We want to add a corded robotic pool cleaner to the range, for owners of in-ground pools who are tired of the hand brush. It should clean the floor, climb the walls to the waterline, loosen the film that sticks to tiles and keep the dirt on board. People empty it at the poolside, so they shouldn't have to turn it over. Plan on 20,000 a year and a works cost of about 150 euros without cable and supply.

It runs from our existing poolside unit: 24 V, 150 W at most, with timer, switch and radio in it. The cable is 9 mm thick and ends in a two-pin M16 plug, 21 mm across. Pools go down to 4 m, with chlorine or salt and full sun, so IP68. I'd like at least 18 m³/h through clean filters, 0.25 m/s of travel and room for 2.5 litres of debris. It has to stand on our storage trolley: no more than 480 mm wide, 440 long and 400 high, handle included. Aim for 6.5 kg dry, without the cable. Somebody will haul it out by the handle while it's full of water, which is 160 N, and the cable entry must take the 100 N pull of IEC 60335-1.

We mould plastics and rubber ourselves, and have a machine shop, a press shop, sheet metal, welding and an assembly line with a test tank. Castings, extrusions, foam, springs, motors, bearings, seals and circuit boards come from regular suppliers. Tell me what you can't meet.

# The design

**What holds it on a wall**

On a wall the robot must be pressed on by something, and its weight in water must be small. The load cases are 160 N at the handle, the same 160 N set down on one pair of rollers (80 N each), a stalled drive, 100 N on the cable and 0.4 bar of water at 4 m.

One pump can do both jobs: it draws water in at the floor and throws it out at the top, and the reaction presses the robot down. I take 20 m³/h, or 5.6 kg/s. The grille leaves about 2,270 mm² free, so the jet leaves at 2.4 m/s and pushes with about 13 N.

One large basket in the middle would move the pump toward an end. With the rollers 300 mm apart and the pump 100 mm off centre, one pair would keep only 13 × 50/300 = 2.2 N. So the pump stands in the centre, with a basket before and behind it, each under its own lid. A basket is on average 42 x 238 mm inside and about 168 deep; less the intake's chimney that is 1.5 litres, or about 3 in all. Each intake rises 40 mm above the basket's floor and ends under a flap, so dirt settles round it and stays when the pump stops.

The propeller has five blades and 61 mm pitch. At 2800 rpm it would move 30 m³/h without slip, so 20 is reasonable. Against 0.05 bar that is 28 W of water power; the motor gives 0.22 N m × 293 rad/s = 64 W, which allows 43 % efficiency. The duct is part of the deck, and a ring on four stays centres it on the pump's boss, so the tip gap stays near 1 mm.

Two closed-cell foam floats of 0.68 litres bring the weight in water down to an estimated 3 to 4 N. The dome would trap about 0.9 litres of air, which lifts 9 N and would keep the robot afloat. A notch 6 mm wide at the top of the duct lets it out.

**Driving, steering and scrubbing**

Two gear motors, one a side, steer by their difference in speed. They lie end to end: each is 99 mm long behind its flange, which stands 102 mm from the middle. With the side drives outside them the robot is 430 mm wide.

Each motor gives 1.2 N m at the pinion. The shaft lies 153 mm from each roller. A single idler would need a pitch diameter of at least 121 mm and fill almost the whole height of the side, so there are two, of 36 and 26 teeth, toward each roller. From 13 teeth to 19 the torque becomes 1.75 N m a side before losses. Climbing takes about 4 N of weight and 4 N of drag (42 Pa on 0.1 m²), or 0.18 N m a side. The rest is for gear friction, the cable, steps and the waterline, where buoyancy falls away. Grip is the tighter limit: 8 N of pull under 13 N of thrust asks for a friction of 0.6.

At the motors' rated 110 rpm the 91 mm brushes run at 75 rpm, or 0.36 m/s without slip. A toothed polyurethane track also joins the two rollers of a side. Its lugs hang about 7 mm above a flat floor and the intake lips lie at 12 mm, so a step that reaches under a side meets the track first. The track is moulded 5.7 mm short, which tensions it.

The film on the tiles needs scrubbing as well as rolling. A motor of its own would bring another shaft, bearing and pair of seals, against the cost aim. Instead a 66-tooth wheel on the right pinion turns an 11-tooth crank, which rocks two soft lips across the floor 11 times a second. They move at 410 and 940 mm/s against 360 of travel, so they reverse on the floor. The left pinion carries the same wheel unused; that saves a second tool.

**Keeping water out**

Motors and board share one housing of glass-filled polypropylene, shut by four large O-rings. Each rotating shaft leaves through two lip seals, 8 x 22 x 5, with grease between them. They are rated at 0.5 bar against the 0.4 we need, but a lip seal bears less as speed rises. For the pump's pair, at 2800 rpm, the supplier must confirm 0.4 bar or offer a stiffer lip. The seal seats in the two end cups are bored after moulding, so they have no draft.

The pump motor takes 24 × 3.6 = 86 W and gives 64, so 22 W must leave as heat. A plastic flange would hold it in. I use 316, investment cast and turned on both sides, so that the seals lie on cut faces and the heat goes to the water.

The motors are brushed, which keeps the electronics cheap. Running, they draw 3.6 + 2 × 1 = 5.6 A. While a drive starts or reverses, the controller holds the pump to 2.5 A, and the sum is 6.1 A or 146 W. The cable is squeezed between a saddle and a jaw in the deck, then plugs into a sealed socket in the housing's roof, within reach through the rear basket's bay. Inside, each lead has a spare turn, so the bottom cover goes on with its plugs in. No wire crosses a moving joint.

**Shells, handle and how they are made**

At 20,000 a year nearly everything is moulded, mostly with 2 to 2.5 mm walls and 0.6 to 1° of draft. ASA stands the sun and makes the outer shells; the lids are polycarbonate, so the owner can see the dirt. Baskets are polypropylene moulded over die-cut mesh. Idlers, track wheels and pivots are acetal, and the bushes polyethylene. To save tools the robot repeats itself after a half turn: one shoulder, end frame, lid, basket, gear carrier and side cover each serve twice. Only the side trims need a mirrored pair. The few metal pieces made to drawing are the flange, the turned and ground output shafts, two stamped motor plates and the sawn bar of the rocking brush.

The handle swings 50° each way from upright. Foam in its ends lifts it under water. With 160 N in the middle of a 324 mm bar the bending moment is 13 N m. If its two shells slid freely on each other, each would see about 23 MPa, roughly half of ASA's yield; friction where the screws clamp them makes it somewhat less. The screw hole at mid-span raises it locally; that peak has to be worked out, and the screw moved if it nears yield. Each pivot carries 80 N on a wall 3.5 mm thick, or 1.1 MPa.

The main bought parts are the motors, 608 bearings, seals, O-rings, socket, sleeves and stainless screws.

**Putting it together**

The motor unit is closed and leak-tested by itself, then screwed into the tub. Floats, end frames and baskets follow. Deck, lids, shoulders and handle go on as one top, then the propeller through the outlet. With the robot on its back, each side goes on with its carrier, wheels and rollers. For service, one slotted screw opens the outlet, and four screws open a side.

**Check against the brief**

- Width 430 mm of 480, length 391 mm of 440: met. Height 348 mm of 400 at the handle's worst lean: met.
- Dry mass 6.5 kg: missed. I estimate 7.4 kg, of which the motor unit is 2.7. Before release for tooling, either you accept 7.4 kg or 0.9 kg must come off, which would cost strength in the handle and its mounts. The model still has that 0.9 kg.
- Flow of 18 m³/h: designed for 20, to be tested.
- Speed of 0.25 m/s: 0.36 without slip, about 0.29 expected at work, to be tested.
- Debris: about 3 litres against 2.5, met. Emptied from above: met. Dirt kept in when the pump stops: to be tested.
- 24 V and 150 W: 146 W at the worst sharing, but an error of 2.5 % in the current limits uses up the rest. Their tolerance decides whether the pump's 2.5 A must drop.
- Existing cable: not shown yet. Its 21 mm plug has an opening 21.3 mm wide, before tolerances; I need the plug's largest size, and may have to widen the opening.
- IP68 at 4 m: the drives' shaft seals are rated for it, the pump's await the supplier's answer; the closed housing is to be tested.
- 160 N lift and 100 N cable pull: to be tested on the whole load path.
- Walls, waterline and the film on tiles: to be tested; climbing hangs on grip. The weight at the waterline has to be worked out; if wet tile gives too little friction, the brushes need a grippier compound.
- Sun, chlorine and salt: to be tested.
- 150 euros: not costed; parts, moulding and assembly must be added up before tooling. Brushed motors, shared tools and the brush without its own motor serve it.

One weak spot stays open: if the rocking brush jams solid, the crank's teeth go first. At the drive's peak of 2.2 N m they carry 67 N on 4 mm of width, about 61 MPa against 43 allowed. Either the teeth become 6 mm wide, or the right drive is held to 1.5 N m. A little air, about 0.1 litre, stays under the dome. The air notch also lets an estimated 1 % of the flow run back.

design.py (build123d, millimetres) builds the pieces and their assembly, and ends with product, the parts list, where each made piece names the folder of its shop programs. Its other words: bodies: what moves as one, the first standing still; joins: how the copies of a body hold; joints: a tree, each at 0 in the pose drawn; after: joints that move first; holds_by: the pair that keeps a setting, or hand, or load; stops: copies that meet at the end of a range; loops: pins that close a linkage; couples: gears, screws, belts and cables; rolls: how it runs on the floor; cables: drawn only; order: each copy with the way it comes from, and how far; show: about six seconds of the product at work; comes_out: pulls right out; along: threaded on before the wire is fixed; limbs: a latch, tab or flap that bends as part of its piece; yearly: how many are made in a year; spec: the ratings, loads, sizes and flows of such a product; drives: what moves each axis. Part 1 of 3:

FILE: design.py
"""Corded robotic pool cleaner with two filter baskets. x runs across, y along the travel."""
import math
from functools import cache

from build123d import *


WALL = 2.5
DRAFT, FINE_DRAFT = 1, 0.6
SHUT = 3.5  # lean of a face along which the halves of a mould shut on each other
PLAY = 0.25  # running clearance of moulded pieces, on the diameter
ROOT, SMALL_ROOT = WALL / 2, 0.6  # radii in the inside corners between walls, and at the roots of ribs

# Thread-forming screws, all A4 stainless: pilot hole, clearance hole, boss
SMALL_PILOT, SMALL_CLEAR, SMALL_BOSS = 2.3, 3.2, 6.5
PILOT, CLEAR, BOSS = 2.8, 3.9, 7.5
LARGE_PILOT, LARGE_CLEAR, LARGE_BOSS = 3.3, 4.6, 9
TOWER_BORE, TOWER_WALL = 8.4, 2  # hollow towers that sink a screw

# Axes
ROLLER_Y, ROLLER_Z = 150, 45.5
DRIVE_Z = 75
ROCKER_Z = 20
PIVOT_Z, HANDLE_LEAN, HANDLE_SWING = 188, 28, 50
HINGE_Y, HINGE_DEPTH, HINGE_D, LID_SWING = 51.5, 2.3, 4, 120

# Dome: a barrel about x with rounded ends, cut off below by an arched seam
DOME_R, DOME_Z, DOME_FLAT, DOME_END_R = 215, 19, 125, 100
TOP = DOME_Z + DOME_R
SEAM_Z, SEAM_R, SKIRT_Z, SKIRT_DRAFT, SKIRT_EDGE = 158, 540, 128, 2, 4
BAND = [(200, 52, 200), (159, 162, 38), (0, 174.5, 1000)]  # a quarter of the shell's plan: x, y, corner radius
SPLIT_Y, SPLIT_GAP, GAP = 90, 0.1, 0.3  # seam between shoulder and end frame
TONGUE_T, TONGUE_HEIGHT = 1.2, 3  # stands on the tub's flange, inside the skirt
BAY = [(133, 48.3, 1), (172, 77, 2), (151, 143, 23), (0, 158, 450)]  # half of a lid's seat
LID = [(133, 48.8, 1), (171.2, 77, 2), (151, 141, 22), (0, 155.6, 450)]
BAY_Z = 200  # height at which these plans hold
LID_WALL, LEDGE_DEPTH, LEDGE_WIDTH = 2.2, 2.3, 6.5
HINGE_Z = DOME_Z + math.sqrt((DOME_R - HINGE_DEPTH) ** 2 - HINGE_Y ** 2)
HOOKS_X, HOOK_WIDTH, HOOK_R, BEAD_X = (-119, -45, 45, 119), 10, 4.4, 131
LIP_Z, LIP_Y = HINGE_Z - 4, 46.4  # foot and back of the deck's lip
THROAT, CRADLES_X = 3.4, (-82, 0, 82)  # the bead snaps out between hook and rail when an open lid is forced, at about 8 N on its edge
BEAK_X, BEAK_Y, BEAK_Z = 20, (152.5, 157.4), 170.4  # lifts the lid by a fingertip
CATCH_X, CATCH_Y, CATCH_WIDTH, CATCH_WALL, BARB, BARB_Z = 155.5, 101, 10, 2.4, 1, 172
NICHE_X, NICHE_R, NICHE_FLANK, NICHE_WALL = 176.5, 18, 54, 3.5  # V-shaped recess in which a handle arm swings
NICHE = [(NICHE_X, 32, 70), (162, 70, 5), (230, 70, 0)]
NICHE_STEP = [(30, 0), (44, 1.8), (48, 0)]  # y, and depth under the flank
SHOULDER_POSTS = [(145, 35, 210), (178.5, 75.5, 183)]  # x, y, height of the joint
FRAME_POSTS = [(169.5, 104, 174), (137.5, 150.5, 152)]

# Deck
DECK_X, DECK_Y, SHELF_Z = 126, 48.2, 217
DECK_SCREWS = [(x, y) for x in (-116, 116) for y in (-22, 22)]
GATE_Y, GATE_Z, GATE_TAB = 38.5, 224, 10.4  # a tab under the deck's end takes the gate, so that its scar lies free under the shoulder
RAIL_SCREWS, RAIL_HALF, RAIL_Y, RAIL_Z = (-90, 0, 90), 138.5, 41, 218
OUTLET_D, DUCT_Z, VANES, VANE_Z, GRILLE_HUB = 63, 197, 16, 223, 17
BLEED_X, BLEED_WIDTH, BLEED_Z = 39, 6, 227.5  # end, width and floor of the air bleed under the outlet cover
OUTLET_COVER = [(65.5, 0, 150), (61, 35, 7)]
OUTLET_TABS, OUTLET_TAB_X = (-25, 25), (58.5, 65.5)  # hook the cover's far end under the deck
FASTENER_X, FASTENER_HEAD, FASTENER_Z = -51, 17, 231
INSERT_D, INSERT_LENGTH, INSERT_Z = 7, 8, FASTENER_Z - 2
WELL_X, WELL_D, WELL_RIM, WELL_Z = 68, 28, 39, 216
TETHER_D, TETHER_PLUG_D = 9, 21  # the plug passes down the well, beside the jaw of the cord clamp
CLAMP_Y, CLAMP_Z, CLAMP_HALF, CLAMP_SCREWS, CLAMP_BORE = TETHER_PLUG_D + 0.5 - (WELL_D - 1) / 2, 208.3, 15, (-10.5, 10.5), TETHER_D - 0.6
PILOT_RING_Z, STAYS = 185, 4  # centre the duct on the pump's boss
STRIP_X, STRIP_Y, STRIP_WIDTH, STRIP_T = 122, 40.7, 11.4, 1

# Tub, under the shell
TUB = [(131, 158, 14), (0, 167, 900)]
TUB_TOP, FLOOR_Z = 165, 17
ARCH = [(99.3, 5, 0), (100.9, 94.1, 48), (200, 95.9, 0), (200, 5, 0)]  # over a roller: y, z
TUNNEL = [(-19, 10, 0), (19, 10, 0), (12, 28, 4), (-12, 28, 4)]  # over the vibrating brush
WING, WING_Z = [(129, 134, 0), (157, 148.5, 0), (156, 150.9, 0), (128, 136.4, 0)], 98  # closes the side cover's hood over the track
NOTCH_R = 15.5  # takes the motor unit's nose
CARRIER_X, CARRIER_T = 138, 3
CARRIER_SCREWS = [(y, z) for y in (-60, 60) for z in (33, 112)]
SUPPORT_SCREWS, SUPPORT_Z, SUPPORT_PAD = (-9, 5), 92.5, 5.5  # from the roller's axis
UNIT_SCREWS = [(x, y) for x in (-81, 81) for y in (-43, 43)]
INTAKE_Y, INTAKE_LENGTH, INTAKE_WIDTH = 74.7, 170, 18
NOZZLE_Z, NOZZLE_HALF, NOZZLE_T, NOZZLE_SCREW = 12, 17, 2, 123.2  # its lips lie 4.5 above the tracks' lugs
DRAIN, DRAIN_D = (-38, 37), 34

# Baskets
BASKET_Z, BASKET_WALL, BASKET_TOP = 23.5, 2, 215
BASKET_X, BASKET_NEAR, BASKET_FAR = 115.5, INTAKE_Y - INTAKE_WIDTH / 2, 89  # inside, at the floor
CHIMNEY = 40  # carries the flap above the sump
BASKET_LEAN, BASKET_END_LEAN = 11, 2.5
COLLAR = [(137, 60.3, 2), (151, 71, 4), (151, 112, 20), (144, 135, 16), (0, 149, 450)]
COLLAR_WELL = [(143.5, 50, 0), (141, 131, 12), (0, 142, 450)]
COLLAR_DEPTH, COLLAR_RIM_DEPTH = 14, 11
COLLAR_TAB, COLLAR_TAB_HEIGHT = (143.5, 149.5, 70, 78), 1.2  # x and y of the pad on each inner corner
BACKING_HALF, BACKING_T, BACKING_Z = 120, 1.8, 206  # lip under a lid rail, on which the collar leans as the mesh clogs
WINDOW_WIDTH, WINDOW_PITCH, MESH_T, MESH_LAP = 49.5, 55.5, 0.4, 3.5
FAR_WINDOWS, NEAR_WINDOWS = [(20, 70), (88, 138)], [(56, 108), (116, 168)]  # up the wall from the floor
RIB_HEIGHT, RIB_RAMP = 1.5, 9
FLAP_STEMS, FLAP_STEM_HEIGHT, FLAP_T, FLAP_HOLE, STEM_BARB = (-76, -38, 0, 38, 76), CHIMNEY + 6.5, 1, 3, 0.8

# Rollers, measured along x from the middle
BRUSH_R, BRUSH_FROM, BRUSH_TO, BRUSH_ROOT, FINS, FIN_PITCH = 45.5, 6.5, 114, 31, 14, 29
CORE_R, CORE_TO, KEY_WIDTH, KEY_HEIGHT, STRETCH = 28, 131.3, 5, 1.3, 0.6
VENT_D, VENT_R = 6, 18.5  # let a core flood and drain
DISC_R, DISC_T, DISC_PITCH = 41, 5.5, 8.5
PLUG_R, PLUG_FROM, STUB_D, SUPPORT_T = 33, 3.5, 12, 4
PLUG_ROOT = 1  # radius at the foot of a plug's spigot, which the lead-in of the core clears
HUB_R, HUB_FROM, HUB_TO, BUSH_D, JOURNAL_D = 26, 132, 145, 24, 20
HEX_AF, HEX_FROM = 16, 114
TRACK_FROM, TRACK_WIDTH, TRACK_BACK, TRACK_TOOTH, LUG_R, LUGS, WHEEL_TO = 161, 19, 2.4, 1.6, 38, 64, 186
WHEEL_TEETH, TRACK_TEETH = 19, 76  # a wheel has one groove to each gear tooth, so that it is in step with the track however it is pushed on
TRACK_PITCH = 4 * ROLLER_Y / (TRACK_TEETH - WHEEL_TEETH)
TRACK_R, TRACK_STRETCH = WHEEL_TEETH * TRACK_PITCH / math.tau, 0.9  # moulded this much under the wheels' radius: 5.7 mm short, which tensions it
PULLEY_R, PULLEY_FROM = TRACK_R - TRACK_BACK / 2, TRACK_FROM - 0.5

# Side gears, module 2: pinion, large idler, small idler, track wheel
MODULE, BACKLASH, GEAR_X, GEAR_WIDTH = 2, 0.3, 149, 8
PINION_TEETH, LARGE_TEETH, SMALL_TEETH, PINION_SHIFT = 13, 36, 26, 0.3
IDLER_DIP = 13.3  # sets the two wheels of a side half a tooth apart, as the track needs
IDLER_STUB, IDLER_BORE, SLEEVE_LENGTH = 8, 10, 9
STUB_TO = GEAR_X + GEAR_WIDTH + 0.5
COVER_POST, TRACK_GUIDES = (90, 31), (55, 112)
SKID_Z, SKID_T, SKID_Y, GUARD_Y = 17.6, 2.4, 126, 138  # shelf that shuts the gears in from below and backs the track
NIP_GUARD = ((147.5, 74.5), (131, 91.5))
PULLEY_ROOM = 1.2  # by which the guards' ends stand back from a pulley, whose roller floats endwise
OVERRUN = 1  # of the pinion's and the wheel's teeth past the idlers, which float on their stubs

# Vibrating brush: a wheel on the pinion turns a crank at 660 rpm, which rocks the lips 23 degrees each way.
# They sweep back at 410 mm/s and forward at 940, against 360 of travel, and so reverse on the floor 11 times a second
FINE_MODULE, FINE_BACKLASH, STEP_UP_TEETH, CRANK_TEETH, CRANK_SHIFT = 1, 0.2, 66, 11, 0.4
CRANK_Z = DRIVE_Z - FINE_MODULE * (STEP_UP_TEETH + CRANK_TEETH) / 2
CRANK_X, CRANK_THROW, CRANK_PIN, CRANK_AXLE, AXLE_X, AXLE_LENGTH = 143.8, 6.5, 4, 4, 134.8, 16
PINION_X, FORK_X, FORK_T, ROCKER_SEAT_X, ROCKER_SCREW_X = 144, 151.7, 4.5, 143, 147
FORK, FORK_NECK = [(5.7, 2, 0), (10.5, 10, 6), (6.5, 24, 8), (3, 28.2, 4)], 4  # half of its outline, which swings between shelf and large idlers, and the radius at its hub
STRIP_BACK_R, BRISTLE_R, BRISTLE_ANGLES = 5.8, ROCKER_Z + 1, (-15, 15)  # through the whole swing the floor presses a soft lip by 0.4 to 1 mm
ROCKER_BAR, ROCKER_HALF, ROCKER_JOURNAL, BRISTLE_HALF = 6, 144.5, 12, CARRIER_X - 0.5
ROCKER_THREAD, ROCKER_DRILL = 7, 9  # depths of the M3 hole in each end of the bar

# Side covers: half profiles (y, z, radius) at three places across
COVER_X = (141.5, 204.5, 213.5)
COVER_PROFILES = ([(186, 16, 28), (186, 76, 45), (166, 117, 35), (85, 140, 60), (0, 147, 500)],
                  [(178.5, 19, 26), (178.5, 58, 40), (160, 86, 35), (85, 104, 60), (0, 108, 500)],
                  [(176.5, 21, 24), (176.5, 54, 26), (159, 76, 33), (85, 91, 60), (0, 94, 500)])
COVER_WALL, COVER_RIM_X, HOOD_Y = 2.2, 188, (133, 165)
TRIM_Y, TRIM_X, TRIM_SCREWS = 105, 215, [(120, 58), (158, 48)]
TRIM_GATE = 135  # a flat on the edge that faces the floor takes the gate

# Handle, about its pivot: y fore and aft, z along the arms
BAR_X, BAR_Z, BAR_HALF, BAR_EDGE = 162, 140, 14, 7
PAD_X, PAD_Y, GRIP_Y = 94, 49, 16
BAR_SCREWS, BAR_END_SCREWS, BAR_END_Z = (-151, -103, -52, 0, 52, 103, 151), (-28, 28), 133
SPINE_X, SPINE_T, BAR_SPIGOT = 103, 1.7, 1.5  # rib and spigots that stiffen the two shells and set them to each other
BAR_SLOT = 0.8  # the middle spigot alone sets them lengthwise: the other sockets and screw holes are this much longer than wide
ARM = [(16.2, -17.5, 16), (24.5, 98, 40), (PAD_Y, 128, 10), (PAD_Y, BAR_Z + BAR_HALF, BAR_EDGE)]
ARM_IN, ARM_SEAM, ARM_WALL, ARM_FLOOR = 180, 190, 2.2, 3
ARM_CROWN = [(195, -30, 0), (215, 58, 230), (192, 133, 50), (150, 172, 0)]
ARM_SCREWS, ARM_BOSS_X, ARM_TABS = [(-24, 117), (24, 117)], 178, (-22, 22)
TAB_LENGTH, TAB_NOTCH = 2, 2.8  # the room at a tab's end takes the scar of the arm cover's gate
PIVOT_D, PIVOT_SQUARE = 20, 8

# Motor unit
UNIT_Z, LID_T, SEAL_DEPTH = 31.5, 3, 2
BOX_Z = UNIT_Z + LID_T + SEAL_DEPTH
BOX_X, BOX_Y, BOX_TOP, BOX_WALL = 62, 41, 111, 3
BOX_FLANGE, BOX_SCREWS = (71, 51), [(s * x, t * y) for x, y in ((24, 47), (67, 39)) for s in (1, -1) for t in (1, -1)]
PORT_R, PORT_X, PORT_SCREWS = 29, 73, [(y, z) for y in (-27, 27) for z in (-27, 27)]
CUP_FLANGE, CUP_R, CUP_END, NOSE_R, NOSE_X = 4.5, 26, 116, 14.5, 143.5
MOTOR_X, PLATE_T, PLATE_R, PLATE_SCREW_R = 102, 1.2, 24.8, 21.5
SHAFT_D, SHAFT_FLAT, COUPLING_D, COUPLING_X, BEARING_X, SHAFT_END = 8, 7, 16, 107, 125, 160
RACE_D, RACE_WIDTH, LIP_SEAL_WIDTH = 22, 7, 5  # bearing 608; two shaft seals 8 x 22 x 5 on each shaft, packed with grease
SEAT_LEAD_IN = (0.4, 1)  # flare and depth of the mouth of a seal's seat
SET_SCREW_X, CLIP_D = 115, 6
TURRET_R, TURRET_TOP, PUMP_SCREWS = 33, 177, [(x, y) for x in (-28.5, 28.5) for y in (-28.5, 28.5)]
TURRET_GROOVE, TURRET_OUT, TURRET_COLLAR = (34.2, 36.9), 38.4, 6  # radii; depth of the narrow bore at the top
PUMP_D, PUMP_LENGTH, PUMP_FACE, PUMP_PCD, PUMP_SHAFT = 63, 78, 175, 44, 33
FLANGE_T, FLANGE_BOSS_D, FLANGE_TOP = 3, 30, 190.5
PROP_Z, PROP_R, PROP_HUB, BLADES = 197.5, 30.4, 16, 5
SLINGER_Z = FLANGE_TOP + 1  # the hub comes down over the shaft's hole, and throws grit off it
BLADE_HEIGHT, BLADE_TWIST = 10.5, -62  # left hand, 61 mm pitch: 20 m3/h upward at 2800 rpm, anticlockwise from above
SOCKET, SOCKET_FLAT, SOCKET_AF = (46, 24), 7, 19  # M16 socket for the tether, reached through the rear basket's bay
BOARD_SIZE, BOARD_T, BOARD_Z, BOARD_SCREWS = (108, 66), 1.6, 42, [(x, y) for x in (-49, 49) for y in (-28, 28)]
PLUGS = {"supply": (36, 26), "pump": (12, 26), "right": (22, -27), "left": (-22, 27)}

# Hull floats, 0.68 litres each: they leave 3 to 4 N of weight under water, against 13 N of thrust
HULL_FLOAT_X, HULL_FLOAT_Y, HULL_FLOAT_Z = ((64, 126), (86, 162)), 53, (113, SEAM_Z + WALL + 0.1, 211)

# Gear motor: 36 mm, two planetary stages, Hall encoder
GEARBOX_D, GEARBOX_LENGTH, CAN_LENGTH, ENCODER_LENGTH = 36, 33, 57, 9
GEARBOX_BOSS, GEARBOX_PCD, GEARBOX_SHAFT = 22, 28, 20


def sin(a):
    return math.sin(math.radians(a))


def cos(a):
    return math.cos(math.radians(a))


def tan(a):
    return math.tan(math.radians(a))


def polar(r, a, centre=(0, 0)):
    return (centre[0] + r * cos(a), centre[1] + r * sin(a))


def bearing_to(a, b):
    return math.degrees(math.atan2(b[1] - a[1], b[0] - a[0]))


def elbow(a, b, ra, rb):
    """The upper point that lies ra from a and rb from b."""
    d = math.dist(a, b)
    return polar(ra, bearing_to(a, b) + math.degrees(math.acos((ra ** 2 + d ** 2 - rb ** 2) / (2 * ra * d))), a)


LARGE_AT = polar(MODULE * ((PINION_TEETH + LARGE_TEETH) / 2 + PINION_SHIFT), -IDLER_DIP, (0, DRIVE_Z))
SMALL_AT = elbow(LARGE_AT, (ROLLER_Y, ROLLER_Z), MODULE * (LARGE_TEETH + SMALL_TEETH) / 2, MODULE * (SMALL_TEETH + WHEEL_TEETH) / 2)
COVER_SCREWS = [(s * y, z) for y, z in (LARGE_AT, COVER_POST) for s in (1, -1)]
SIDE = Location(Plane.YZ)  # pieces of the right side are drawn with z pointing outward
HALF_TURN = Rot(0, 0, 180)


# ---------------------------------------------------------------- outlines and drafted bodies

def both(half):
    """An outline from its right half, mirrored in x = 0."""
    return half + [(-x, y, r) for x, y, r in reversed(half) if x]


def four(quarter):
    """An outline from its first quarter."""
    return both([(x, -y, r) for x, y, r in reversed(quarter) if y] + quarter)


def oblong(x0, x1, y0, y1, r=0):
    return [(x0, y0, r), (x1, y0, r), (x1, y1, r), (x0, y1, r)]


def outline(corners, inset=0, z=0):
    """A closed line through corners (x, y, radius), drawn in by inset."""
    points = [Vector(x, y, z) for x, y, _ in corners]
    sense = math.copysign(1, sum(a.cross(b).Z for a, b in zip(points, points[1:] + points[:1])))
    bends = []
    for k, p in enumerate(points):
        a, b = (p - points[k - 1]).normalized(), (points[(k + 1) % len(points)] - p).normalized()
        p += Vector(-a.Y - b.Y, a.X + b.X) * (sense * inset / (1 + a.dot(b)))
        turn = math.atan2(a.cross(b).Z, a.dot(b))
        r = corners[k][2] and max(corners[k][2] - inset * sense * math.copysign(1, turn), 0.3)
        t = r * math.tan(abs(turn) / 2)
        bends.append((p - a * t, p + (b - a).normalized() * r * (1 / math.cos(turn / 2) - 1), p + b * t) if r else (p,))
    edges = []
    for last, bend in zip(bends[-1:] + bends, bends):
        edges.append(Edge.make_line(last[-1], bend[0]))
        if len(bend) > 1:
            edges.append(Edge.make_three_point_arc(*bend))
    return Wire(edges)


def prism(corners, z0, z1, draft=DRAFT, inset=0, at=None):
    """A body from z0 to z1 that narrows toward z1; the outline holds at z0, or at the height at."""
    level = z0 if at is None else at
    slope = math.copysign(tan(draft), z1 - z0) * math.copysign(1, draft)
    return Solid.make_loft([outline(corners, inset + (z - level) * slope, z) for z in (z0, z1)], ruled=True)


def peg(x, y, d, z0, z1, draft=DRAFT):
    """A round boss or hole, d across at z1, that widens toward z0."""
    height, base = abs(z1 - z0), Plane((x, y, z0), (1, 0, 0), (0, 0, z1 - z0))
    return Solid.make_cone(d / 2 + height * tan(draft), d / 2, height, base) if draft else Solid.make_cylinder(d / 2, height, base)


def hole(x, y, d, z0, z1):
    return peg(x, y, d, z0, z1, 0)


def pilot(x, y, d, mouth, end):
    """A cored hole for a thread-forming screw, d across where the thread bites."""
    return peg(x, y, d - 2 * (abs(end - mouth) - 4) * tan(FINE_DRAFT), mouth, end, FINE_DRAFT)


def slab(x0, x1, y0, y1, z0, z1):
    return Solid.make_box(x1 - x0, y1 - y0, z1 - z0, Plane((x0, y0, z0)))


def across(corners, x0=-250, x1=250, inset=0, draft=0):
    """A profile (y, z) drawn along x."""
    return SIDE * prism(corners, x0, x1, draft, inset)


def turned(corners):
    """A profile (radius, z) turned about z."""
    return Solid.revolve(Plane.XZ * Face(outline([(*c, 0)[:3] for c in corners])), 360, Axis.Z)


def creases(part, inside=True):
    """The edges at which two faces meet in an inside corner, or in an outside one."""
    met, found = {}, []
    for face in part.faces():
        for edge in face.edges():
            normal, other = face.normal_at(edge @ 0.5), met.get(edge)
            if other and normal.get_angle(other) > 20 and (normal.cross(other).dot(edge % 0.5) < 0) == inside:
                found.append(edge)
            met[edge] = normal
    return ShapeList(found)


def hexagon(af):
    return [(*polar(af / math.sqrt(3), 60 * k), 0) for k in range(6)]


def d_bore(z0, z1, draft=0, play=0.05):
    """The room for an 8 mm shaft with its flat toward +x; it fits at z1."""
    return peg(0, 0, SHAFT_D + play, z0, z1, draft) & prism(oblong(-9, SHAFT_FLAT - SHAFT_D / 2 + play / 2, -9, 9), z0 - 1, z1 + 1, draft, at=z1)


def gear_face(teeth, shift=0, module=MODULE, backlash=BACKLASH):
    """Involute teeth at 20 degrees, the first one on +x."""
    r = module * teeth / 2
    base, root, tip = r * cos(20), r - module * (1.25 - shift), r + module * (1 + shift - max(shift, 0) / 3)
    involute = lambda radius: math.sqrt(max((radius / base) ** 2 - 1, 0)) - math.acos(min(base / radius, 1))
    half = lambda radius: math.degrees((module * (math.pi / 2 + 2 * shift * tan(20)) - backlash / 2) / (2 * r) + involute(r) - involute(radius))
    low = max(base, root + 0.3)
    edges = []
    for k in range(teeth):
        a = 360 * k / teeth
        rise, fall = ([polar(radius, a + s * half(radius)) for radius in (root, low, (low + tip) / 2, tip)] for s in (-1, 1))
        edges += [Edge.make_line(*rise[:2]), Edge.make_three_point_arc(*rise[1:]), Edge.make_line(rise[3], fall[3]),
                  Edge.make_three_point_arc(*fall[:0:-1]), Edge.make_line(fall[1], fall[0]),
                  Edge.make_line(fall[0], polar(root, a + 360 / teeth - half(root)))]
    return Face(Wire(edges))


# ---------------------------------------------------------------- upper shell

@cache
def dome(depth):
    """All that lies more than depth under the top surface."""
    reach = DOME_FLAT + DOME_END_R
    profile = outline(both([(reach, -10, 0), (reach, DOME_R, DOME_END_R)]), depth)
    half = Face(profile) & Face(outline(oblong(-300, 300, 0, 300)))
    return Pos(0, 0, DOME_Z) * Solid.revolve(half.face(), 180, Axis.X)


def dome_z(x, y, depth=0):
    past = max(abs(x) - DOME_FLAT, 0)
    return DOME_Z + math.sqrt((DOME_R - DOME_END_R + math.sqrt((DOME_END_R - depth) ** 2 - past ** 2)) ** 2 - y * y)


def seam(rise=0):
    """All that lies under the arched seam between tub and shell."""
    return Solid.make_cylinder(SEAM_R + rise, 600, Plane((-300, 0, SEAM_Z - SEAM_R), (0, 0, -1), (1, 0, 0)))


def bay(corners, inset=0, draft=DRAFT):
    """An upright body on a lid's plan, narrower below."""
    return prism(both(corners), TOP + 6, SKIRT_Z + 10, draft, inset, BAY_Z)


def niche(grow=0):
    foot = PIVOT_Z - NICHE_R / sin(NICHE_FLANK)
    vee = both([(0, foot, NICHE_R)] + [(y, foot + y / tan(NICHE_FLANK) - depth, 0) for y, depth in NICHE_STEP + [(130, 0)]])
    plan = NICHE + [(x, -y, r) for x, y, r in reversed(NICHE)]
    return prism(plan, TOP + 6, SEAM_Z, DRAFT, -grow * NICHE_WALL / WALL, 220) & across(vee, inset=-grow)


@cache
def shell():
    """The blue skin as one ring, with the ledges on which the lids lie."""
    seats = lambda inset, draft=DRAFT: [turn * bay(BAY, inset, draft) for turn in (Pos(), HALF_TURN)]
    with BuildPart() as room:
        add(prism(four(BAND), SKIRT_Z - 1, TOP + 6, SKIRT_DRAFT, WALL, SKIRT_Z))
        add(dome(WALL), mode=Mode.INTERSECT)
        add(niche(WALL), mode=Mode.SUBTRACT)
        fillet([e for e in creases(room.part, False) if e.center().Z > SKIRT_Z], ROOT)
        add([seat - dome(LEDGE_DEPTH + WALL) for seat in seats(-WALL)], mode=Mode.SUBTRACT)
    with BuildPart() as skin:
        add(prism(four(BAND), SKIRT_Z, TOP + 6, SKIRT_DRAFT))
        add(dome(0), mode=Mode.INTERSECT)
        crest = [e for e in skin.edges() if e.geom_type not in (GeomType.LINE, GeomType.CIRCLE) or (e.geom_type == GeomType.CIRCLE and abs(e.center().X) > 190 and e.center().Z > SEAM_Z + 30)]
        fillet([e for e in crest if e.bounding_box().min.Z > SKIRT_Z + 1], SKIRT_EDGE)
        add([niche(), seam(WALL), room.part], mode=Mode.SUBTRACT)  # the skirt is screwed down on the tub's flange
        add([seat - dome(LEDGE_DEPTH) for seat in seats(0)], mode=Mode.SUBTRACT)
        way = lambda half: slab(-half, half, CATCH_Y - 9, CATCH_Y + 23.5, SKIRT_Z + 10, TOP + 6)  # of the lid's catches
        opening = bay(BAY, LEDGE_WIDTH) - way(200) + way(CATCH_X + 0.2)
        add([opening, HALF_TURN * opening], mode=Mode.SUBTRACT)
    return skin.part


def shell_bosses(posts):
    """Bosses that hang from the dome down to the tub's towers, and their holes."""
    bosses = [peg(x, y, BOSS, TOP, z, FINE_DRAFT) & dome(1) for x, y, z in posts]
    return bosses, [pilot(x, y, PILOT, z, dome_z(x + 1.5, abs(y) + 1.5, WALL)) for x, y, z in posts]


SHOULDER_AT = [(x, s * y, z) for x, y, z in SHOULDER_POSTS for s in (1, -1)]
FRAME_AT = [(s * x, y, z) for x, y, z in FRAME_POSTS for s in (1, -1)]


def over_shelf(low):
    """The room for the deck's end; its wall leans below the deck's skin."""
    plan = oblong(0, DECK_X + SPLIT_GAP, -60, 60)
    return prism(plan, TOP, low, FINE_DRAFT) & prism(plan, TOP + 1, low - 1, SHUT, at=TOP - 2 * WALL)


def make_shoulder():
    edge = DECK_X + SPLIT_GAP
    bosses, holes = shell_bosses(SHOULDER_AT)
    with BuildPart() as shoulder:
        add(shell())
        add(prism(oblong(100, 260, -SPLIT_Y, SPLIT_Y), 260, 100, FINE_DRAFT, at=BAY_Z - 20), mode=Mode.INTERSECT)
        add(slab(0, edge, -70, 70, 0, 300), mode=Mode.SUBTRACT)
        add([slab(0, 136, y, y + 7.5, 0, 300) - (turn * bay(BAY, -5) - turn * bay(BAY)) - slab(133, 140, -48.3, 48.3, 0, 300) for y, turn in ((48.3, Pos()), (-55.8, HALF_TURN))], mode=Mode.SUBTRACT)  # room for the lids' corners
        wall = prism(oblong(edge - 18, edge + WALL, -32, 32, 4), TOP, SHELF_Z - WALL)
        add((wall & dome(1)) - over_shelf(SHELF_Z))  # shelf under the deck
        fillet([e for e in creases(shoulder.part) if abs(e.center().Y) < 1 and e.center().X < edge + 2 * WALL and e.center().Z < TOP - 2], ROOT)
        add(bosses)
        add(holes + [hole(x, y, CLEAR, SHELF_Z + 1, SHELF_Z - 4) for x, y in DECK_SCREWS if x > 0], mode=Mode.SUBTRACT)
        add(SIDE * peg(0, PIVOT_Z, PIVOT_D + 0.6, NICHE_X - 6, NICHE_X + 3, 0), mode=Mode.SUBTRACT)
    return shoulder.part


def make_end_frame():
    bosses, holes = shell_bosses(FRAME_AT)
    with BuildPart() as frame:
        add(shell())
        add(prism(oblong(-260, 260, SPLIT_Y + SPLIT_GAP, 260), 100, 260, FINE_DRAFT, at=BAY_Z - 20), mode=Mode.INTERSECT)
        keepers = [prism(oblong(*sorted((s * (CATCH_X + x0), s * (CATCH_X + x1))), CATCH_Y - half, CATCH_Y + half), BAY_Z + 10, BARB_Z + 0.05, FINE_DRAFT, at=BARB_Z) & dome(LEDGE_DEPTH + 1)
                   for s in (1, -1) for x0, x1, half in ((0, 1.8, 7), (1, 5.5, 0.7))]  # blade and rib
        webs = [(peg(x - math.copysign(0.5, x), y - 1.6, BOSS, TOP, z, FINE_DRAFT) & dome(1)) - dome(LEDGE_DEPTH + WALL) for x, y, z in FRAME_AT[2:]]  # tie the corner bosses to the ledge
        add(bosses + webs + keepers)  # the lid's catches snap under the keepers, and their sloping barbs draw it down
        add(holes, mode=Mode.SUBTRACT)
    return frame.part


MOUTH = oblong(-122, 122, 62.8, BASKET_FAR + (dome_z(0, 119, COLLAR_DEPTH + BASKET_WALL) - BASKET_Z - BASKET_WALL) * tan(BASKET_LEAN) - 0.6, 3)  # of a basket
CATCH_ROOT = dome_z(CATCH_X + 1, CATCH_Y + CATCH_WIDTH / 2 + 0.5, LID_WALL) - 1


def make_lid():
    face = CATCH_X - 0.3
    catch = [(face - CATCH_WALL - 0.6, TOP, 0), (face - 0.5, TOP, 0), (face, BARB_Z + 0.3, 0), (CATCH_X + BARB, BARB_Z - 0.6, 0), (CATCH_X + BARB, BARB_Z - 1.1, 0), (face - 0.4, BARB_Z - 5, 0), (face - CATCH_WALL + 0.3, BARB_Z - 5, 0)]
    with BuildPart() as lid:
        add(bay(LID))
        add(dome(0), mode=Mode.INTERSECT)
        add([dome(LID_WALL), slab(-200, 200, 0, HINGE_Y, 0, 300)], mode=Mode.SUBTRACT)
        add([slab(x, x + 20, 0, HINGE_Y + 4, 0, 300) for x in (-152, 132)], mode=Mode.SUBTRACT)
        add([slab(x - HOOK_WIDTH / 2 - 0.5, x + HOOK_WIDTH / 2 + 0.5, 0, HINGE_Y + HOOK_R + 1.2, 0, 300) for x in HOOKS_X], mode=Mode.SUBTRACT)
        add(slab(-BEAK_X, BEAK_X, BEAK_Y[0], 200, 0, 300), mode=Mode.SUBTRACT)
        add(prism(oblong(-BEAK_X, BEAK_X, BEAK_Y[0] - 5, BEAK_Y[1], 2), BEAK_Z, BEAK_Z + LID_WALL) - dome(1))
        add(SIDE * peg(HINGE_Y, HINGE_Z, HINGE_D, -BEAD_X, BEAD_X, 0))  # hinge bead
        tab = (Plane.XZ * prism(catch, -CATCH_Y - CATCH_WIDTH / 2, -CATCH_Y + CATCH_WIDTH / 2, 0)) & dome(1)
        add([tab, tab.mirror(Plane.YZ)])
        fence = prism(MOUTH, TOP, SEAM_Z, FINE_DRAFT, -1.9, BAY_Z) - prism(MOUTH, SEAM_Z - 1, TOP + 1, FINE_DRAFT, -0.7, BAY_Z)
        add((fence & dome(1)) - dome(COLLAR_DEPTH - 0.3))  # closes the basket's mouth, so that no dirt passes the mesh
        add(prism(oblong(-3, 3, 64, 72, 1), TOP, GRIP_TOP + 0.5, 2) & dome(1))  # keeps the basket down
        add(prism(oblong(-1.4, 1.4, 65.6, 70.4, 0.5), GRIP_TOP, dome_z(0, 71, LID_WALL), 1, 0.4), mode=Mode.SUBTRACT)
    return lid.part


STRIP_TILT = math.degrees(math.asin(STRIP_Y / DOME_R))
STRIP_PLACE = Pos(0, 0, DOME_Z) * Rot(-STRIP_TILT, 0, 0) * Pos(0, 0, DOME_R - STRIP_T)
STRIP = both([(58, 2.4 - STRIP_WIDTH / 2, 3), (62, -STRIP_WIDTH / 2, 3), (STRIP_X, -STRIP_WIDTH / 2, 2), (STRIP_X, STRIP_WIDTH / 2, 2)])


def make_deck_strip():
    with BuildPart() as strip:
        with BuildSketch():
            add(Face(outline(STRIP)))
        extrude(amount=STRIP_T, dir=(0, 0, 1))
    return strip.part


def well_mouth():
    return Pos(WELL_X, 0, 0) * turned([(0, TOP - 1.6), (WELL_D / 2, TOP - 1.6), (WELL_RIM / 2 + 3, TOP + 0.6), (0, TOP + 0.6)])


def tab_windows():
    return [slab(OUTLET_TAB_X[0] - 5, OUTLET_TAB_X[1] + 1, y - 3.4, y + 3.4, 220, TOP) & dome(WALL) for y in OUTLET_TABS]


BEAD_ROOM, JAW_FOOT = HINGE_D / 2 + 0.15, CLAMP_Z - 5.8


def tether_way():
    """The opening in the well's floor, and the groove of the jaw."""
    opening = hole(WELL_X, 0, WELL_D - 1, WELL_Z + WALL + 0.1, WELL_Z - 0.1) & slab(0, DECK_X, -DECK_Y, CLAMP_Y - 0.15, 200, TOP)
    return [opening, peg(WELL_X, CLAMP_Y, CLAMP_BORE - 0.1, JAW_FOOT - 1, WELL_Z + WALL + 1, FINE_DRAFT)]


def duct_pilot():
    """A ring that slips over the pump's boss, on stays under the propeller."""
    r, duct, low = FLANGE_BOSS_D / 2 + 0.12, OUTLET_D / 2, PILOT_RING_Z
    ring = turned([(r + 1.3, low), (r + 2.4, low), (r + 2.3, FLANGE_TOP), (r, FLANGE_TOP), (r + 0.06, low + 1.6)])
    stay = Plane.XZ * prism([(r + 1.6, low + 0.2, 0), (duct + 1.9, PROP_Z - 6.5, 0), (duct + 2.1, DUCT_Z + 3, 0), (duct + 0.05, DUCT_Z + 3, 0), (duct - 0.4, PROP_Z - 2.5, 0), (r + 1.6, FLANGE_TOP - 0.8, 0)], -1, 1, 0)
    return [ring] + [Rot(0, 0, (k + 0.5) * 360 / STAYS) * stay for k in range(STAYS)]


def air_bleed():
    """A notch in the top of the duct, by which the air under the dome escapes, so that the robot sinks."""
    return prism(oblong(OUTLET_D / 2 - 2, BLEED_X, -BLEED_WIDTH / 2, BLEED_WIDTH / 2, 1), TOP, BLEED_Z, SHUT, at=BLEED_Z)


def make_deck():
    back = [(LIP_Y - 0.1, HINGE_Z + 2, 0), (LIP_Y, LIP_Z, 0)]
    lip = back + [(DECK_Y + 0.85, LIP_Z, 0), (DECK_Y + 0.8, HINGE_Z - 0.4, 0), (DECK_Y - 0.2, HINGE_Z + 1.8, 0)]  # stiffens the deck, and closes the gap to the bead
    hook = back + [(HINGE_Y + HOOK_R, LIP_Z, 0), (HINGE_Y + HOOK_R - 0.1, HINGE_Z + HOOK_R, 2.5), (DECK_Y - 0.6, HINGE_Z + HOOK_R, 1)]
    r = BEAD_ROOM
    mouth = slab(-DECK_X, DECK_X, HINGE_Y, 70, 200, HINGE_Z + THROAT / 2)
    eye = [(HINGE_Y + y, HINGE_Z + z, corner) for y, z, corner in both([(r + 0.12, -9, 0), (r, r, HINGE_D / 2)])]
    rail_bosses = [(x, s * RAIL_Y) for x in RAIL_SCREWS for s in (1, -1)]
    with BuildPart() as deck:
        add(slab(-DECK_X, DECK_X, -DECK_Y, DECK_Y, 200, TOP + 1))
        add(dome(WALL), mode=Mode.SUBTRACT)
        add(prism(four(OUTLET_COVER), TOP, 220, 1, -WALL - GAP) - dome(2 * WALL))  # floor under the outlet cover
        add([peg(0, 0, OUTLET_D + 2 * WALL - 0.6, TOP, DUCT_Z, FINE_DRAFT), peg(WELL_X, 0, WELL_D + 2 * WALL - 1, TOP, WELL_Z)])
        add([peg(x, y, BOSS, TOP, SHELF_Z) for x, y in DECK_SCREWS] + [peg(x, y, SMALL_BOSS, TOP, RAIL_Z) for x, y in rail_bosses])
        add([peg(FASTENER_X, 0, INSERT_D + 6, TOP, INSERT_Z - INSERT_LENGTH - 3.5), peg(FASTENER_X, 0, FASTENER_HEAD + 8.5, TOP, INSERT_Z - 2)])
        add([prism(oblong(WELL_X - CLAMP_HALF, WELL_X + CLAMP_HALF, CLAMP_Y, CLAMP_Y + WALL + 0.2), TOP, JAW_FOOT, FINE_DRAFT, at=CLAMP_Z),
             peg(WELL_X, CLAMP_Y, CLAMP_BORE + 2 * WALL, WELL_Z + 1, JAW_FOOT) & slab(0, DECK_X, CLAMP_Y + 1, DECK_Y, 200, TOP)])  # fixed jaw of the cord clamp
        add([prism(oblong(*sorted((s * 70, s * 106)), y - 1, y + 1), TOP, 222) for s in (1, -1) for y in (-28, 28)])  # ribs
        add(prism(oblong(DECK_X - 2, DECK_X + 1, GATE_Y - GATE_TAB / 2, GATE_Y + GATE_TAB / 2), TOP, GATE_Z, at=GATE_Z))
        add(dome(0), mode=Mode.INTERSECT)
        add(prism(oblong(-DECK_X, DECK_X, -2 * DECK_Y, 2 * DECK_Y), SEAM_Z, TOP + 1, FINE_DRAFT, at=GATE_Z), mode=Mode.INTERSECT)
        hooks = [across(hook, x - HOOK_WIDTH / 2, x + HOOK_WIDTH / 2) - across(eye) - mouth for x in HOOKS_X] + [across(lip) & prism(oblong(0.5 - DECK_X, DECK_X - 0.5, 0, 60), TOP, LIP_Z - 1)]
        add(hooks + [HALF_TURN * h for h in hooks])
        fillet([e for e in creases(deck.part) if e.length > DECK_X + OUTLET_D], 1)  # roots of duct and lips
        add(prism(four(OUTLET_COVER), TOP + 1, 220, 0, -GAP) - dome(WALL), mode=Mode.SUBTRACT)
        add([turn * Solid.extrude(STRIP_PLACE * Face(outline(STRIP, -0.3)), (0, 0, 3)) for turn in (Pos(), HALF_TURN)], mode=Mode.SUBTRACT)
        add(turned([(0, DUCT_Z - 1), (OUTLET_D / 2 + 1.6, DUCT_Z - 1), (OUTLET_D / 2, DUCT_Z + 2), (OUTLET_D / 2 + 0.35, TOP + 1), (0, TOP + 1)]), mode=Mode.SUBTRACT)
        add([peg(WELL_X, 0, WELL_D - 1, TOP + 1, WELL_Z + WALL), well_mouth(), *tether_way(), air_bleed()], mode=Mode.SUBTRACT)
        add([Plane.XZ * prism(both([(CLEAR / 2 + 0.15, JAW_FOOT - 1, 0), (CLEAR / 2, CLAMP_Z + CLEAR / 2, 1.8)]), -CLAMP_Y + 1, -CLAMP_Y - 4, 0).moved(Pos(WELL_X + x, 0)) for x in CLAMP_SCREWS], mode=Mode.SUBTRACT)
        add(duct_pilot())
        add([pilot(x, y, PILOT, SHELF_Z, dome_z(x, abs(y) + 1.5, 1.8)) for x, y in DECK_SCREWS] + [pilot(x, y, SMALL_PILOT, RAIL_Z, RAIL_Z + 8.8) for x, y in rail_bosses], mode=Mode.SUBTRACT)
        add([hole(FASTENER_X, 0, INSERT_D, TOP, INSERT_Z - INSERT_LENGTH), hole(FASTENER_X, 0, 6, TOP, INSERT_Z - INSERT_LENGTH - 1.5), hole(FASTENER_X, 0, FASTENER_HEAD + 4.6, TOP, INSERT_Z)] + tab_windows(), mode=Mode.SUBTRACT)
    return deck.part


def make_outlet_cover():
    with BuildPart() as cover:
        add(prism(four(OUTLET_COVER), 220, TOP + 1, 0))
        add([dome(WALL - 0.1), peg(0, 0, OUTLET_D, 200, TOP + 1, 0)], mode=Mode.SUBTRACT)
        vane = prism(oblong(GRILLE_HUB / 2 - 1, OUTLET_D / 2 - 0.2, -0.85, 0.85), TOP + 1, VANE_Z)
        root = slab(OUTLET_D / 2 - 1, OUTLET_D / 2 + 1, -0.7, 0.7, 220, TOP + 1)
        angles = [(k + 0.5) * 360 / VANES for k in range(VANES)]
        add([Rot(0, 0, a) * vane for a in angles] + [(Rot(0, 0, a) * root) - dome(WALL - 0.2) for a in angles])
        add([peg(0, 0, GRILLE_HUB - 0.4, TOP + 1, VANE_Z - 0.5), peg(FASTENER_X, 0, FASTENER_HEAD + 4, TOP, INSERT_Z, 0)])
        tabs = [(slab(*OUTLET_TAB_X, y - 3, y + 3, 220, TOP) & dome(1)) - dome(WALL + 2.3) for y in OUTLET_TABS]
        add([tab & part for tab in tabs for part in (prism(four(OUTLET_COVER), 220, TOP + 1, 0), dome(WALL + 0.3))])
        add(dome(0), mode=Mode.INTERSECT)
        add([peg(0, 0, GRILLE_HUB - 4.6, VANE_Z - 1, TOP - 2.6), turned([(2.2, TOP + 1), (2.6, TOP - 0.9), (4.4, TOP - 0.9), (4.8, TOP + 1)])], mode=Mode.SUBTRACT)
        add([hole(FASTENER_X, 0, FASTENER_HEAD + 0.6, TOP + 1, FASTENER_Z), hole(FASTENER_X, 0, 6.4, TOP, 220), hole(WELL_X, 0, WELL_D, 220, TOP + 1), well_mouth()], mode=Mode.SUBTRACT)
    return cover.part


CLAMP_PLACE = Pos(WELL_X, CLAMP_Y, CLAMP_Z) * Location(Plane.XZ)


def make_cord_clamp():
    """Saddle that squeezes the tether against the deck's jaw. Its lid shuts the well, and bears on the well's end when the tether is pulled."""
    low, high, r = JAW_FOOT - CLAMP_Z, WELL_Z - CLAMP_Z - 0.1, CLAMP_BORE / 2
    rim = WELL_D / 2 + WALL - 0.5
    along = lambda d, y0, y1: Plane.XZ * hole(0, 0, d, -y0, -y1)
    with BuildPart() as clamp:
        add([prism(oblong(-CLAMP_HALF, CLAMP_HALF, low, high - 0.5), 0, 3), along(CLAMP_BORE + 2 * WALL, low + 0.3, high - 1) & slab(-9, 9, -9, 9, 0, 9)])
        add(prism(oblong(-rim - 1, rim + 1, high - 2.3, high), 0, CLAMP_Y + rim + 1, FINE_DRAFT) & (Plane.XZ * prism(both([(rim, -1, 0), (rim - 0.5, CLAMP_Y + rim, rim - 2)]), -20, 20, 0)))
        add([peg(x, 0, BOSS, 1, 13) for x in CLAMP_SCREWS])
        groove = along(CLAMP_BORE, low - 1, high + 1).cut(*[along(CLAMP_BORE + 2, y - 0.8, y + 0.8) & slab(-9, 9, -9, 9, r - 1.2, 9) for y in (-3, 3)])  # two ribs bite the jacket
        add([groove] + [pilot(x, 0, PILOT, 0, 11.3) for x in CLAMP_SCREWS], mode=Mode.SUBTRACT)
    return clamp.part


def make_lid_rail():
    """Cradles a lid's bead, walls the hinge in, so that the pump draws no water through it, and keeps the basket under the lid's fence."""
    edge, half = COLLAR[0][1] - GAP, RAIL_HALF
    bead = SIDE * hole(HINGE_Y, HINGE_Z, 2 * BEAD_ROOM, -DECK_X, DECK_X)
    ledge = slab(DECK_X - 0.5, 200, 0, 70, RAIL_Z, TOP) - bay(BAY, LEDGE_WIDTH + 0.2) - dome(LEDGE_DEPTH + WALL + 0.15)  # of a shoulder
    over = [bead, ledge, ledge.mirror(Plane.YZ), slab(-DECK_X, DECK_X, 0, DECK_Y + 1.1, LIP_Z, TOP), slab(-DECK_X, DECK_X, 0, HINGE_Y + HOOK_R + 1.2, HINGE_Z - THROAT / 2, TOP)]
    with BuildPart() as rail:
        with BuildSketch(Plane.XY.offset(RAIL_Z - WALL)):
            add(Face(outline(oblong(-half, half, RAIL_Y - 5, edge, 2))))
        extrude(amount=WALL, dir=(0, 0, 1))
        add(prism(oblong(-BACKING_HALF, BACKING_HALF, edge - BACKING_T, edge), RAIL_Z - WALL, BACKING_Z, FINE_DRAFT))
        chamfer(rail.edges().group_by(Axis.Z)[0].sort_by(Axis.Y)[-1], 0.8)  # lead-in
        fillet([e for e in creases(rail.part) if e.length > BACKING_HALF], ROOT)
        gallery = oblong(0.3 - half, half - 0.3, LIP_Y + 0.3, edge - 0.8, 2)
        add(prism(gallery, RAIL_Z, HINGE_Z) - prism(gallery, HINGE_Z + 1, RAIL_Z - 1, DRAFT, 1.5, HINGE_Z))
        add([prism(oblong(x + side - 1, x + side + 1, LIP_Y + 1, HINGE_Y + 3.4), RAIL_Z, HINGE_Z) for x in HOOKS_X + CRADLES_X for side in (-3.8, 3.8)])
        add(dome(LID_WALL + 0.25), mode=Mode.INTERSECT)
        add(over + [hole(x, RAIL_Y, SMALL_CLEAR, RAIL_Z + 1, RAIL_Z - 4) for x in RAIL_SCREWS], mode=Mode.SUBTRACT)
    return rail.part


# ---------------------------------------------------------------- tub

def hull(inset):
    with BuildPart() as body:
        add(prism(four(TUB), TUB_TOP, FLOOR_Z + inset, DRAFT, inset))
        arch = across(ARCH, inset=-inset)
        add([arch, HALF_TURN * arch, across(TUNNEL, inset=-inset)], mode=Mode.SUBTRACT)
        fillet([e for e in creases(body.part, False) if e.center().Z < SKIRT_Z], ROOT + WALL - inset)
    return body.part


def notch(grow, x0, x1):
    """The U in a side wall, open at the top."""
    r, flare = NOTCH_R + grow, (TUB_TOP + 5 - DRIVE_Z) * tan(DRAFT)
    return across(both([(r - 0.27, DRIVE_Z - r, r - 0.4), (r + flare, TUB_TOP + 5, 0)]), x0, x1)


def flange_slots(low):
    """Ways through the flange for the motor unit's nose and shaft."""
    return [slab(CARRIER_X, NOSE_X + 1, -NOTCH_R, NOTCH_R, low, TUB_TOP), slab(CARRIER_X, SHAFT_END + 2, -5, 5, low, TUB_TOP)]


TUB_POSTS = [(s * x, s * y, z) for x, y, z in SHOULDER_AT + FRAME_AT for s in (1, -1)]


def intake(inset, z0, z1, draft=0):
    return prism(oblong(-INTAKE_LENGTH / 2, INTAKE_LENGTH / 2, INTAKE_Y - INTAKE_WIDTH / 2, INTAKE_Y + INTAKE_WIDTH / 2, 4), z0, z1, draft, inset)


def basket_guides(z):
    """Sections of the ribs between which a basket stands."""
    h, room = z - BASKET_FLOOR, BASKET_WALL + 0.25
    near, far, end = BASKET_NEAR - h * tan(DRAFT) - room, BASKET_FAR + h * tan(BASKET_LEAN) + room, BASKET_X + h * tan(BASKET_END_LEAN) + room
    t = 0.9 - h * tan(0.6)
    ribs = [oblong(x - t, x + t, *span) for x in (-95, 95) for span in ((54 - t, near), (far, 98))] + [oblong(*sorted((s * end, s * 127.5)), 77 - t, 77 + t) for s in (1, -1)]
    return [outline(rib, z=z) for rib in ribs]

def make_tub():
    floor = FLOOR_Z + WALL
    pairs = lambda shapes: [turn * s for s in shapes for turn in (Pos(), HALF_TURN)]
    with BuildPart() as tub:
        wing = prism(WING, SEAM_Z, WING_Z, FINE_DRAFT, at=WING_Z + 20)
        add([hull(0)] + pairs([notch(WALL, 120, CARRIER_X), wing, wing.mirror(Plane.YZ)]))
        add(seam(WALL / 2), mode=Mode.INTERSECT)
        fillet([e for e in creases(tub.part) if abs(e.center().Y) < 2 * NOTCH_R or e.center().Z > WING_Z + 1], ROOT + 0.35)
        add((prism(four(BAND), 100, TUB_TOP, SKIRT_DRAFT, GAP, SKIRT_Z) - seam()) & seam(WALL))  # flange
        fillet([e for e in creases(tub.part) if e.center().Z > SKIRT_Z and abs(abs(e.center().X) - CARRIER_X) > 0.1], ROOT)
        tongue = prism(four(BAND), 100, TUB_TOP, SKIRT_DRAFT, WALL + GAP, SKIRT_Z) - prism(four(BAND), 99, TUB_TOP + 1, 0, WALL + GAP + TONGUE_T + (TUB_TOP - SKIRT_Z) * tan(SKIRT_DRAFT))
        add((tongue & seam(WALL + TONGUE_HEIGHT)) - seam(1))
        add(pairs([SIDE * peg(y, z, BOSS + 0.5, 127, CARRIER_X) for y, z in CARRIER_SCREWS]))
        add([peg(x, y, TOWER_BORE + 2 * TOWER_WALL, SKIRT_Z, z) - seam(1) for x, y, z in TUB_POSTS])
        fillet([e for e in creases(tub.part) if abs(abs(e.center().Y) - SHOULDER_POSTS[0][1]) < 1 and abs(e.center().X) < SHAFT_END], ROOT)  # feet of the tall towers
        add([hull(WALL)] + pairs([notch(0, 110, CARRIER_X + 1), *flange_slots(150)]), mode=Mode.SUBTRACT)
        relief = SIDE * peg(0, SEAM_Z - SEAM_R, 2 * (SEAM_R + 0.1), 210, CARRIER_X, FINE_DRAFT)
        add(pairs([relief & slab(0, 210, -68, 68, 150, TUB_TOP)]), mode=Mode.SUBTRACT)  # the flange thins outward over the side cores, to let them go
        add([peg(x, y, BOSS + 0.5, floor - 1, UNIT_Z) for x, y in UNIT_SCREWS] + pairs([peg(x, INTAKE_Y, SMALL_BOSS, floor - 1, FLOOR_Z + 10) for x in (-NOZZLE_SCREW, NOZZLE_SCREW)]))
        cradle = prism(oblong(119, 121, -17, 17), TUNNEL[2][1] + 1, ROCKER_Z + 0.5) & across(TUNNEL, inset=-1)
        add(pairs([cradle - SIDE * hole(0, ROCKER_Z, 2 * STRIP_BACK_R + 1.6, 110, 130)]))  # the brush strip lies in these until its journals are in
        add(pairs([peg(0, ROLLER_Y + y, 9, SUPPORT_Z, SUPPORT_Z + SUPPORT_PAD, 0) for y in SUPPORT_SCREWS]))
        add(pairs([Solid.make_loft(ends, ruled=True) for ends in zip(basket_guides(floor - 1), basket_guides(floor + 20))]))
        add([peg(x, y, TOWER_BORE, SKIRT_Z - 1, z - WALL) for x, y, z in TUB_POSTS] + [hole(x, y, CLEAR, z - 4, z + 1) for x, y, z in TUB_POSTS], mode=Mode.SUBTRACT)
        add([pilot(x, y, PILOT, UNIT_Z, floor - 0.5) for x, y in UNIT_SCREWS], mode=Mode.SUBTRACT)
        add(pairs([SIDE * hole(y, z, PILOT, CARRIER_X, 124) for y, z in CARRIER_SCREWS]), mode=Mode.SUBTRACT)
        add(pairs([hole(0, ROLLER_Y + y, CLEAR, SUPPORT_Z - 1, SUPPORT_Z + 7) for y in SUPPORT_SCREWS]), mode=Mode.SUBTRACT)
        add(pairs([intake(-2.2, FLOOR_Z - 1, floor + 1)] + [pilot(x, INTAKE_Y, SMALL_PILOT, FLOOR_Z, FLOOR_Z + 8.3) for x in (-NOZZLE_SCREW, NOZZLE_SCREW)]), mode=Mode.SUBTRACT)
        with BuildSketch(Plane.XY.offset(FLOOR_Z)):  # drain openings with four spokes
            with Locations(DRAIN, (-DRAIN[0], -DRAIN[1])):
                Circle(DRAIN_D / 2)
                Rectangle(DRAIN_D, 3, mode=Mode.SUBTRACT)
                Rectangle(3, DRAIN_D, mode=Mode.SUBTRACT)
                Circle(5, mode=Mode.SUBTRACT)
                Circle(2)
        extrude(amount=WALL, mode=Mode.SUBTRACT)
    return tub.part


def make_nozzle():
    """Throat to the basket, between two lips whose ramps ride over a drain cover."""
    plate, half = FLOOR_Z - NOZZLE_T, NOZZLE_SCREW + 4.3
    with BuildPart() as nozzle:
        lip = oblong(-half, half, INTAKE_Y - NOZZLE_HALF, INTAKE_Y + NOZZLE_HALF, 3)
        add(prism(lip, FLOOR_Z, NOZZLE_Z, 2))
        ramps = both([(NOZZLE_HALF + 1, FLOOR_Z + 1, 0), (NOZZLE_HALF + 1, FLOOR_Z + 0.4, 0), (NOZZLE_HALF - FLOOR_Z + NOZZLE_Z + 0.6, NOZZLE_Z, 1)])
        add(Pos(0, INTAKE_Y) * across(ramps), mode=Mode.INTERSECT)
        add(Pos(0, INTAKE_Y) * across(both([(INTAKE_WIDTH / 2 + 1.9, NOZZLE_Z - 1, 0), (INTAKE_WIDTH / 2 + 1.5, plate, 1)])), mode=Mode.SUBTRACT)
        add(intake(-2, FLOOR_Z, BASKET_Z, 1))
        add([intake(-0.1, plate - 1, BASKET_Z + 1, 1)] + [hole(x, INTAKE_Y, SMALL_CLEAR, FLOOR_Z, NOZZLE_Z) for x in (-NOZZLE_SCREW, NOZZLE_SCREW)], mode=Mode.SUBTRACT)
    return nozzle.part


def make_drain_flap():
    with BuildPart() as flap:
        with BuildSketch(Plane.XZ):
            Polygon((0, -2), (DRAIN_D / 2 + 3, -1.2), (DRAIN_D / 2 + 3, 0), (2, 0), (2, WALL), (2 + STEM_BARB, WALL), (2 + STEM_BARB, WALL + 0.6), (1.2, WALL + 4), (0, WALL + 4), align=None)
        revolve(axis=Axis.Z)
    return flap.part


def make_hull_float():
    """Threaded over two towers of the tub, and shut in by the shoulder's shelf."""
    low, level, top = HULL_FLOAT_Z
    with BuildPart() as block:
        add([prism(oblong(*span, -HULL_FLOAT_Y, HULL_FLOAT_Y, 8), level, z, 1.5) for span, z in zip(HULL_FLOAT_X, (low, top))])
        fillet([e for k in (0, -1) for e in block.edges().group_by(Axis.Z)[k]], 3)
        add(prism(oblong(DECK_X - 17, DECK_X, -14, 14, 3), top - 1, SHELF_Z - WALL - 0.2, 5))
        add([peg(x, y, TOWER_BORE + 2 * TOWER_WALL + 0.6, level, top + 1) for x, y, _ in SHOULDER_AT[:2]], mode=Mode.SUBTRACT)
    return block.part


# ---------------------------------------------------------------- filter baskets

BASKET_FLOOR = BASKET_Z + BASKET_WALL
GRIP_TOP = dome_z(0, 64, COLLAR_DEPTH)
FAR_WALL = Location(Plane((0, BASKET_FAR, BASKET_FLOOR), (-1, 0, 0), (0, cos(BASKET_LEAN), -sin(BASKET_LEAN))))
NEAR_WALL = Location(Plane((0, BASKET_NEAR, BASKET_FLOOR), (1, 0, 0), (0, -cos(DRAFT), -sin(DRAFT))))


def basket_body(grow):
    def ring(z):
        h = z - BASKET_FLOOR
        x = BASKET_X + h * tan(BASKET_END_LEAN)
        return outline(oblong(-x, x, BASKET_NEAR - h * tan(DRAFT), BASKET_FAR + h * tan(BASKET_LEAN), 3), -grow, z)
    return Solid.make_loft([ring(BASKET_FLOOR - grow), ring(BASKET_TOP + 2 - grow)], ruled=True)


def windows(wall, rows, reach):
    return [Solid.extrude(wall * Face(outline(oblong(x - WINDOW_WIDTH / 2, x + WINDOW_WIDTH / 2, low, high, 2), z=MESH_T / 2)), (0, reach, 0))
            for low, high in rows for x in ((k - 1.5) * WINDOW_PITCH for k in range(4))]


def mesh_plan(rows):
    half = 1.5 * WINDOW_PITCH + WINDOW_WIDTH / 2 + MESH_LAP
    return oblong(-half, half, rows[0][0] - MESH_LAP, rows[-1][1] + MESH_LAP, 2)


def mesh(rows):
    with BuildPart() as panel:
        with BuildSketch():
            add(Face(outline(mesh_plan(rows))))
        extrude(amount=MESH_T, dir=(0, 0, 1))
    return panel.part


def make_outer_mesh():
    return mesh(FAR_WINDOWS[:1])


def make_inner_mesh():
    return mesh(NEAR_WINDOWS)


FAR_ROWS = [FAR_WALL * Pos(0, low - FAR_WINDOWS[0][0]) for low, _ in FAR_WINDOWS]


def basket_rib(x0, x1, low, high):
    """A rib inside the far wall; its lower end runs out along the pull."""
    profile = [(low, 0.8, 0), (low, 0, 0), (low + RIB_RAMP, -RIB_HEIGHT, 0), (high, -RIB_HEIGHT, 0), (high + 0.5, 0.8, 0)]
    return FAR_WALL * (across(profile) & prism(oblong(x0, x1, low - 2, high + 2), 1, -2, 10, at=0))


def under_flap():
    return NEAR_WALL * slab(-BASKET_X, BASKET_X, -10, CHIMNEY, -40, 10)


def flap_holes():
    return [NEAR_WALL * hole(x, FLAP_STEM_HEIGHT, FLAP_HOLE, 0, BASKET_WALL + 1) for x in FLAP_STEMS]


def make_basket():
    half, top = (WINDOW_PITCH - WINDOW_WIDTH) / 2 - 0.2, FAR_WINDOWS[1][1] + 8
    with BuildPart() as basket:
        add(basket_body(BASKET_WALL))
        add(dome(COLLAR_DEPTH + BASKET_WALL), mode=Mode.INTERSECT)
        add(basket_body(0), mode=Mode.SUBTRACT)
        reach, side = INTAKE_LENGTH / 2 + BASKET_WALL, BASKET_NEAR + INTAKE_WIDTH + BASKET_WALL
        add(prism(both([(reach, BASKET_NEAR - 1.5, 0), (reach, side, 6)]), BASKET_FLOOR - 1, BASKET_FLOOR + CHIMNEY + 2, FINE_DRAFT) & under_flap())  # dirt settles round this chimney, below the flap
        add(intake(0, BASKET_Z - 1, BASKET_FLOOR + CHIMNEY + 2, FINE_DRAFT), mode=Mode.SUBTRACT)
        add([basket_rib(k * WINDOW_PITCH - half, k * WINDOW_PITCH + half, 5, top) for k in range(-2, 3)])
        add(basket_rib(-2 * WINDOW_PITCH, 2 * WINDOW_PITCH, FAR_WINDOWS[0][1] + MESH_LAP + 0.5, FAR_WINDOWS[1][0] - MESH_LAP - 0.5))
        add(windows(FAR_WALL, FAR_WINDOWS, 4) + windows(NEAR_WALL, NEAR_WINDOWS, -4) + [*[row * make_outer_mesh() for row in FAR_ROWS], NEAR_WALL * make_inner_mesh()], mode=Mode.SUBTRACT)
        add(flap_holes(), mode=Mode.SUBTRACT)
    return basket.part


def make_collar():
    with BuildPart() as collar:
        add(bay(COLLAR, draft=0))
        add(dome(COLLAR_RIM_DEPTH), mode=Mode.INTERSECT)
        add(dome(COLLAR_RIM_DEPTH + BASKET_WALL) - (bay(COLLAR_WELL, -BASKET_WALL) - dome(COLLAR_DEPTH + BASKET_WALL)), mode=Mode.SUBTRACT)
        add(bay(COLLAR_WELL) - dome(COLLAR_DEPTH), mode=Mode.SUBTRACT)
        fillet(creases(collar.part), SMALL_ROOT)
        add(prism(MOUTH, TOP, SKIRT_Z, 0) - prism(oblong(-32, 32, 50, 72.5, 3), SKIRT_Z - 1, TOP + 1, 0), mode=Mode.SUBTRACT)  # leaves the finger grip
        pockets = [prism(oblong(x - w / 2, x + w / 2, y - 6, y, 1), TOP, SKIRT_Z, 0) for x, y, w in ((-104, 132, 16), (104, 132, 16), (-10, 138.5, 10), (10, 138.5, 10))]
        add([p - dome(COLLAR_DEPTH + 0.8) for p in pockets], mode=Mode.SUBTRACT)
        tab = (prism(oblong(*COLLAR_TAB, 1), SKIRT_Z, TOP, 0) & dome(COLLAR_RIM_DEPTH - COLLAR_TAB_HEIGHT)) - dome(COLLAR_RIM_DEPTH + 1)
        add([tab, tab.mirror(Plane.YZ)])
    return collar.part


FLAP = oblong(-INTAKE_LENGTH / 2 - 3, INTAKE_LENGTH / 2 + 3, CHIMNEY, FLAP_STEM_HEIGHT + 4)  # its flange, which lies on the near wall
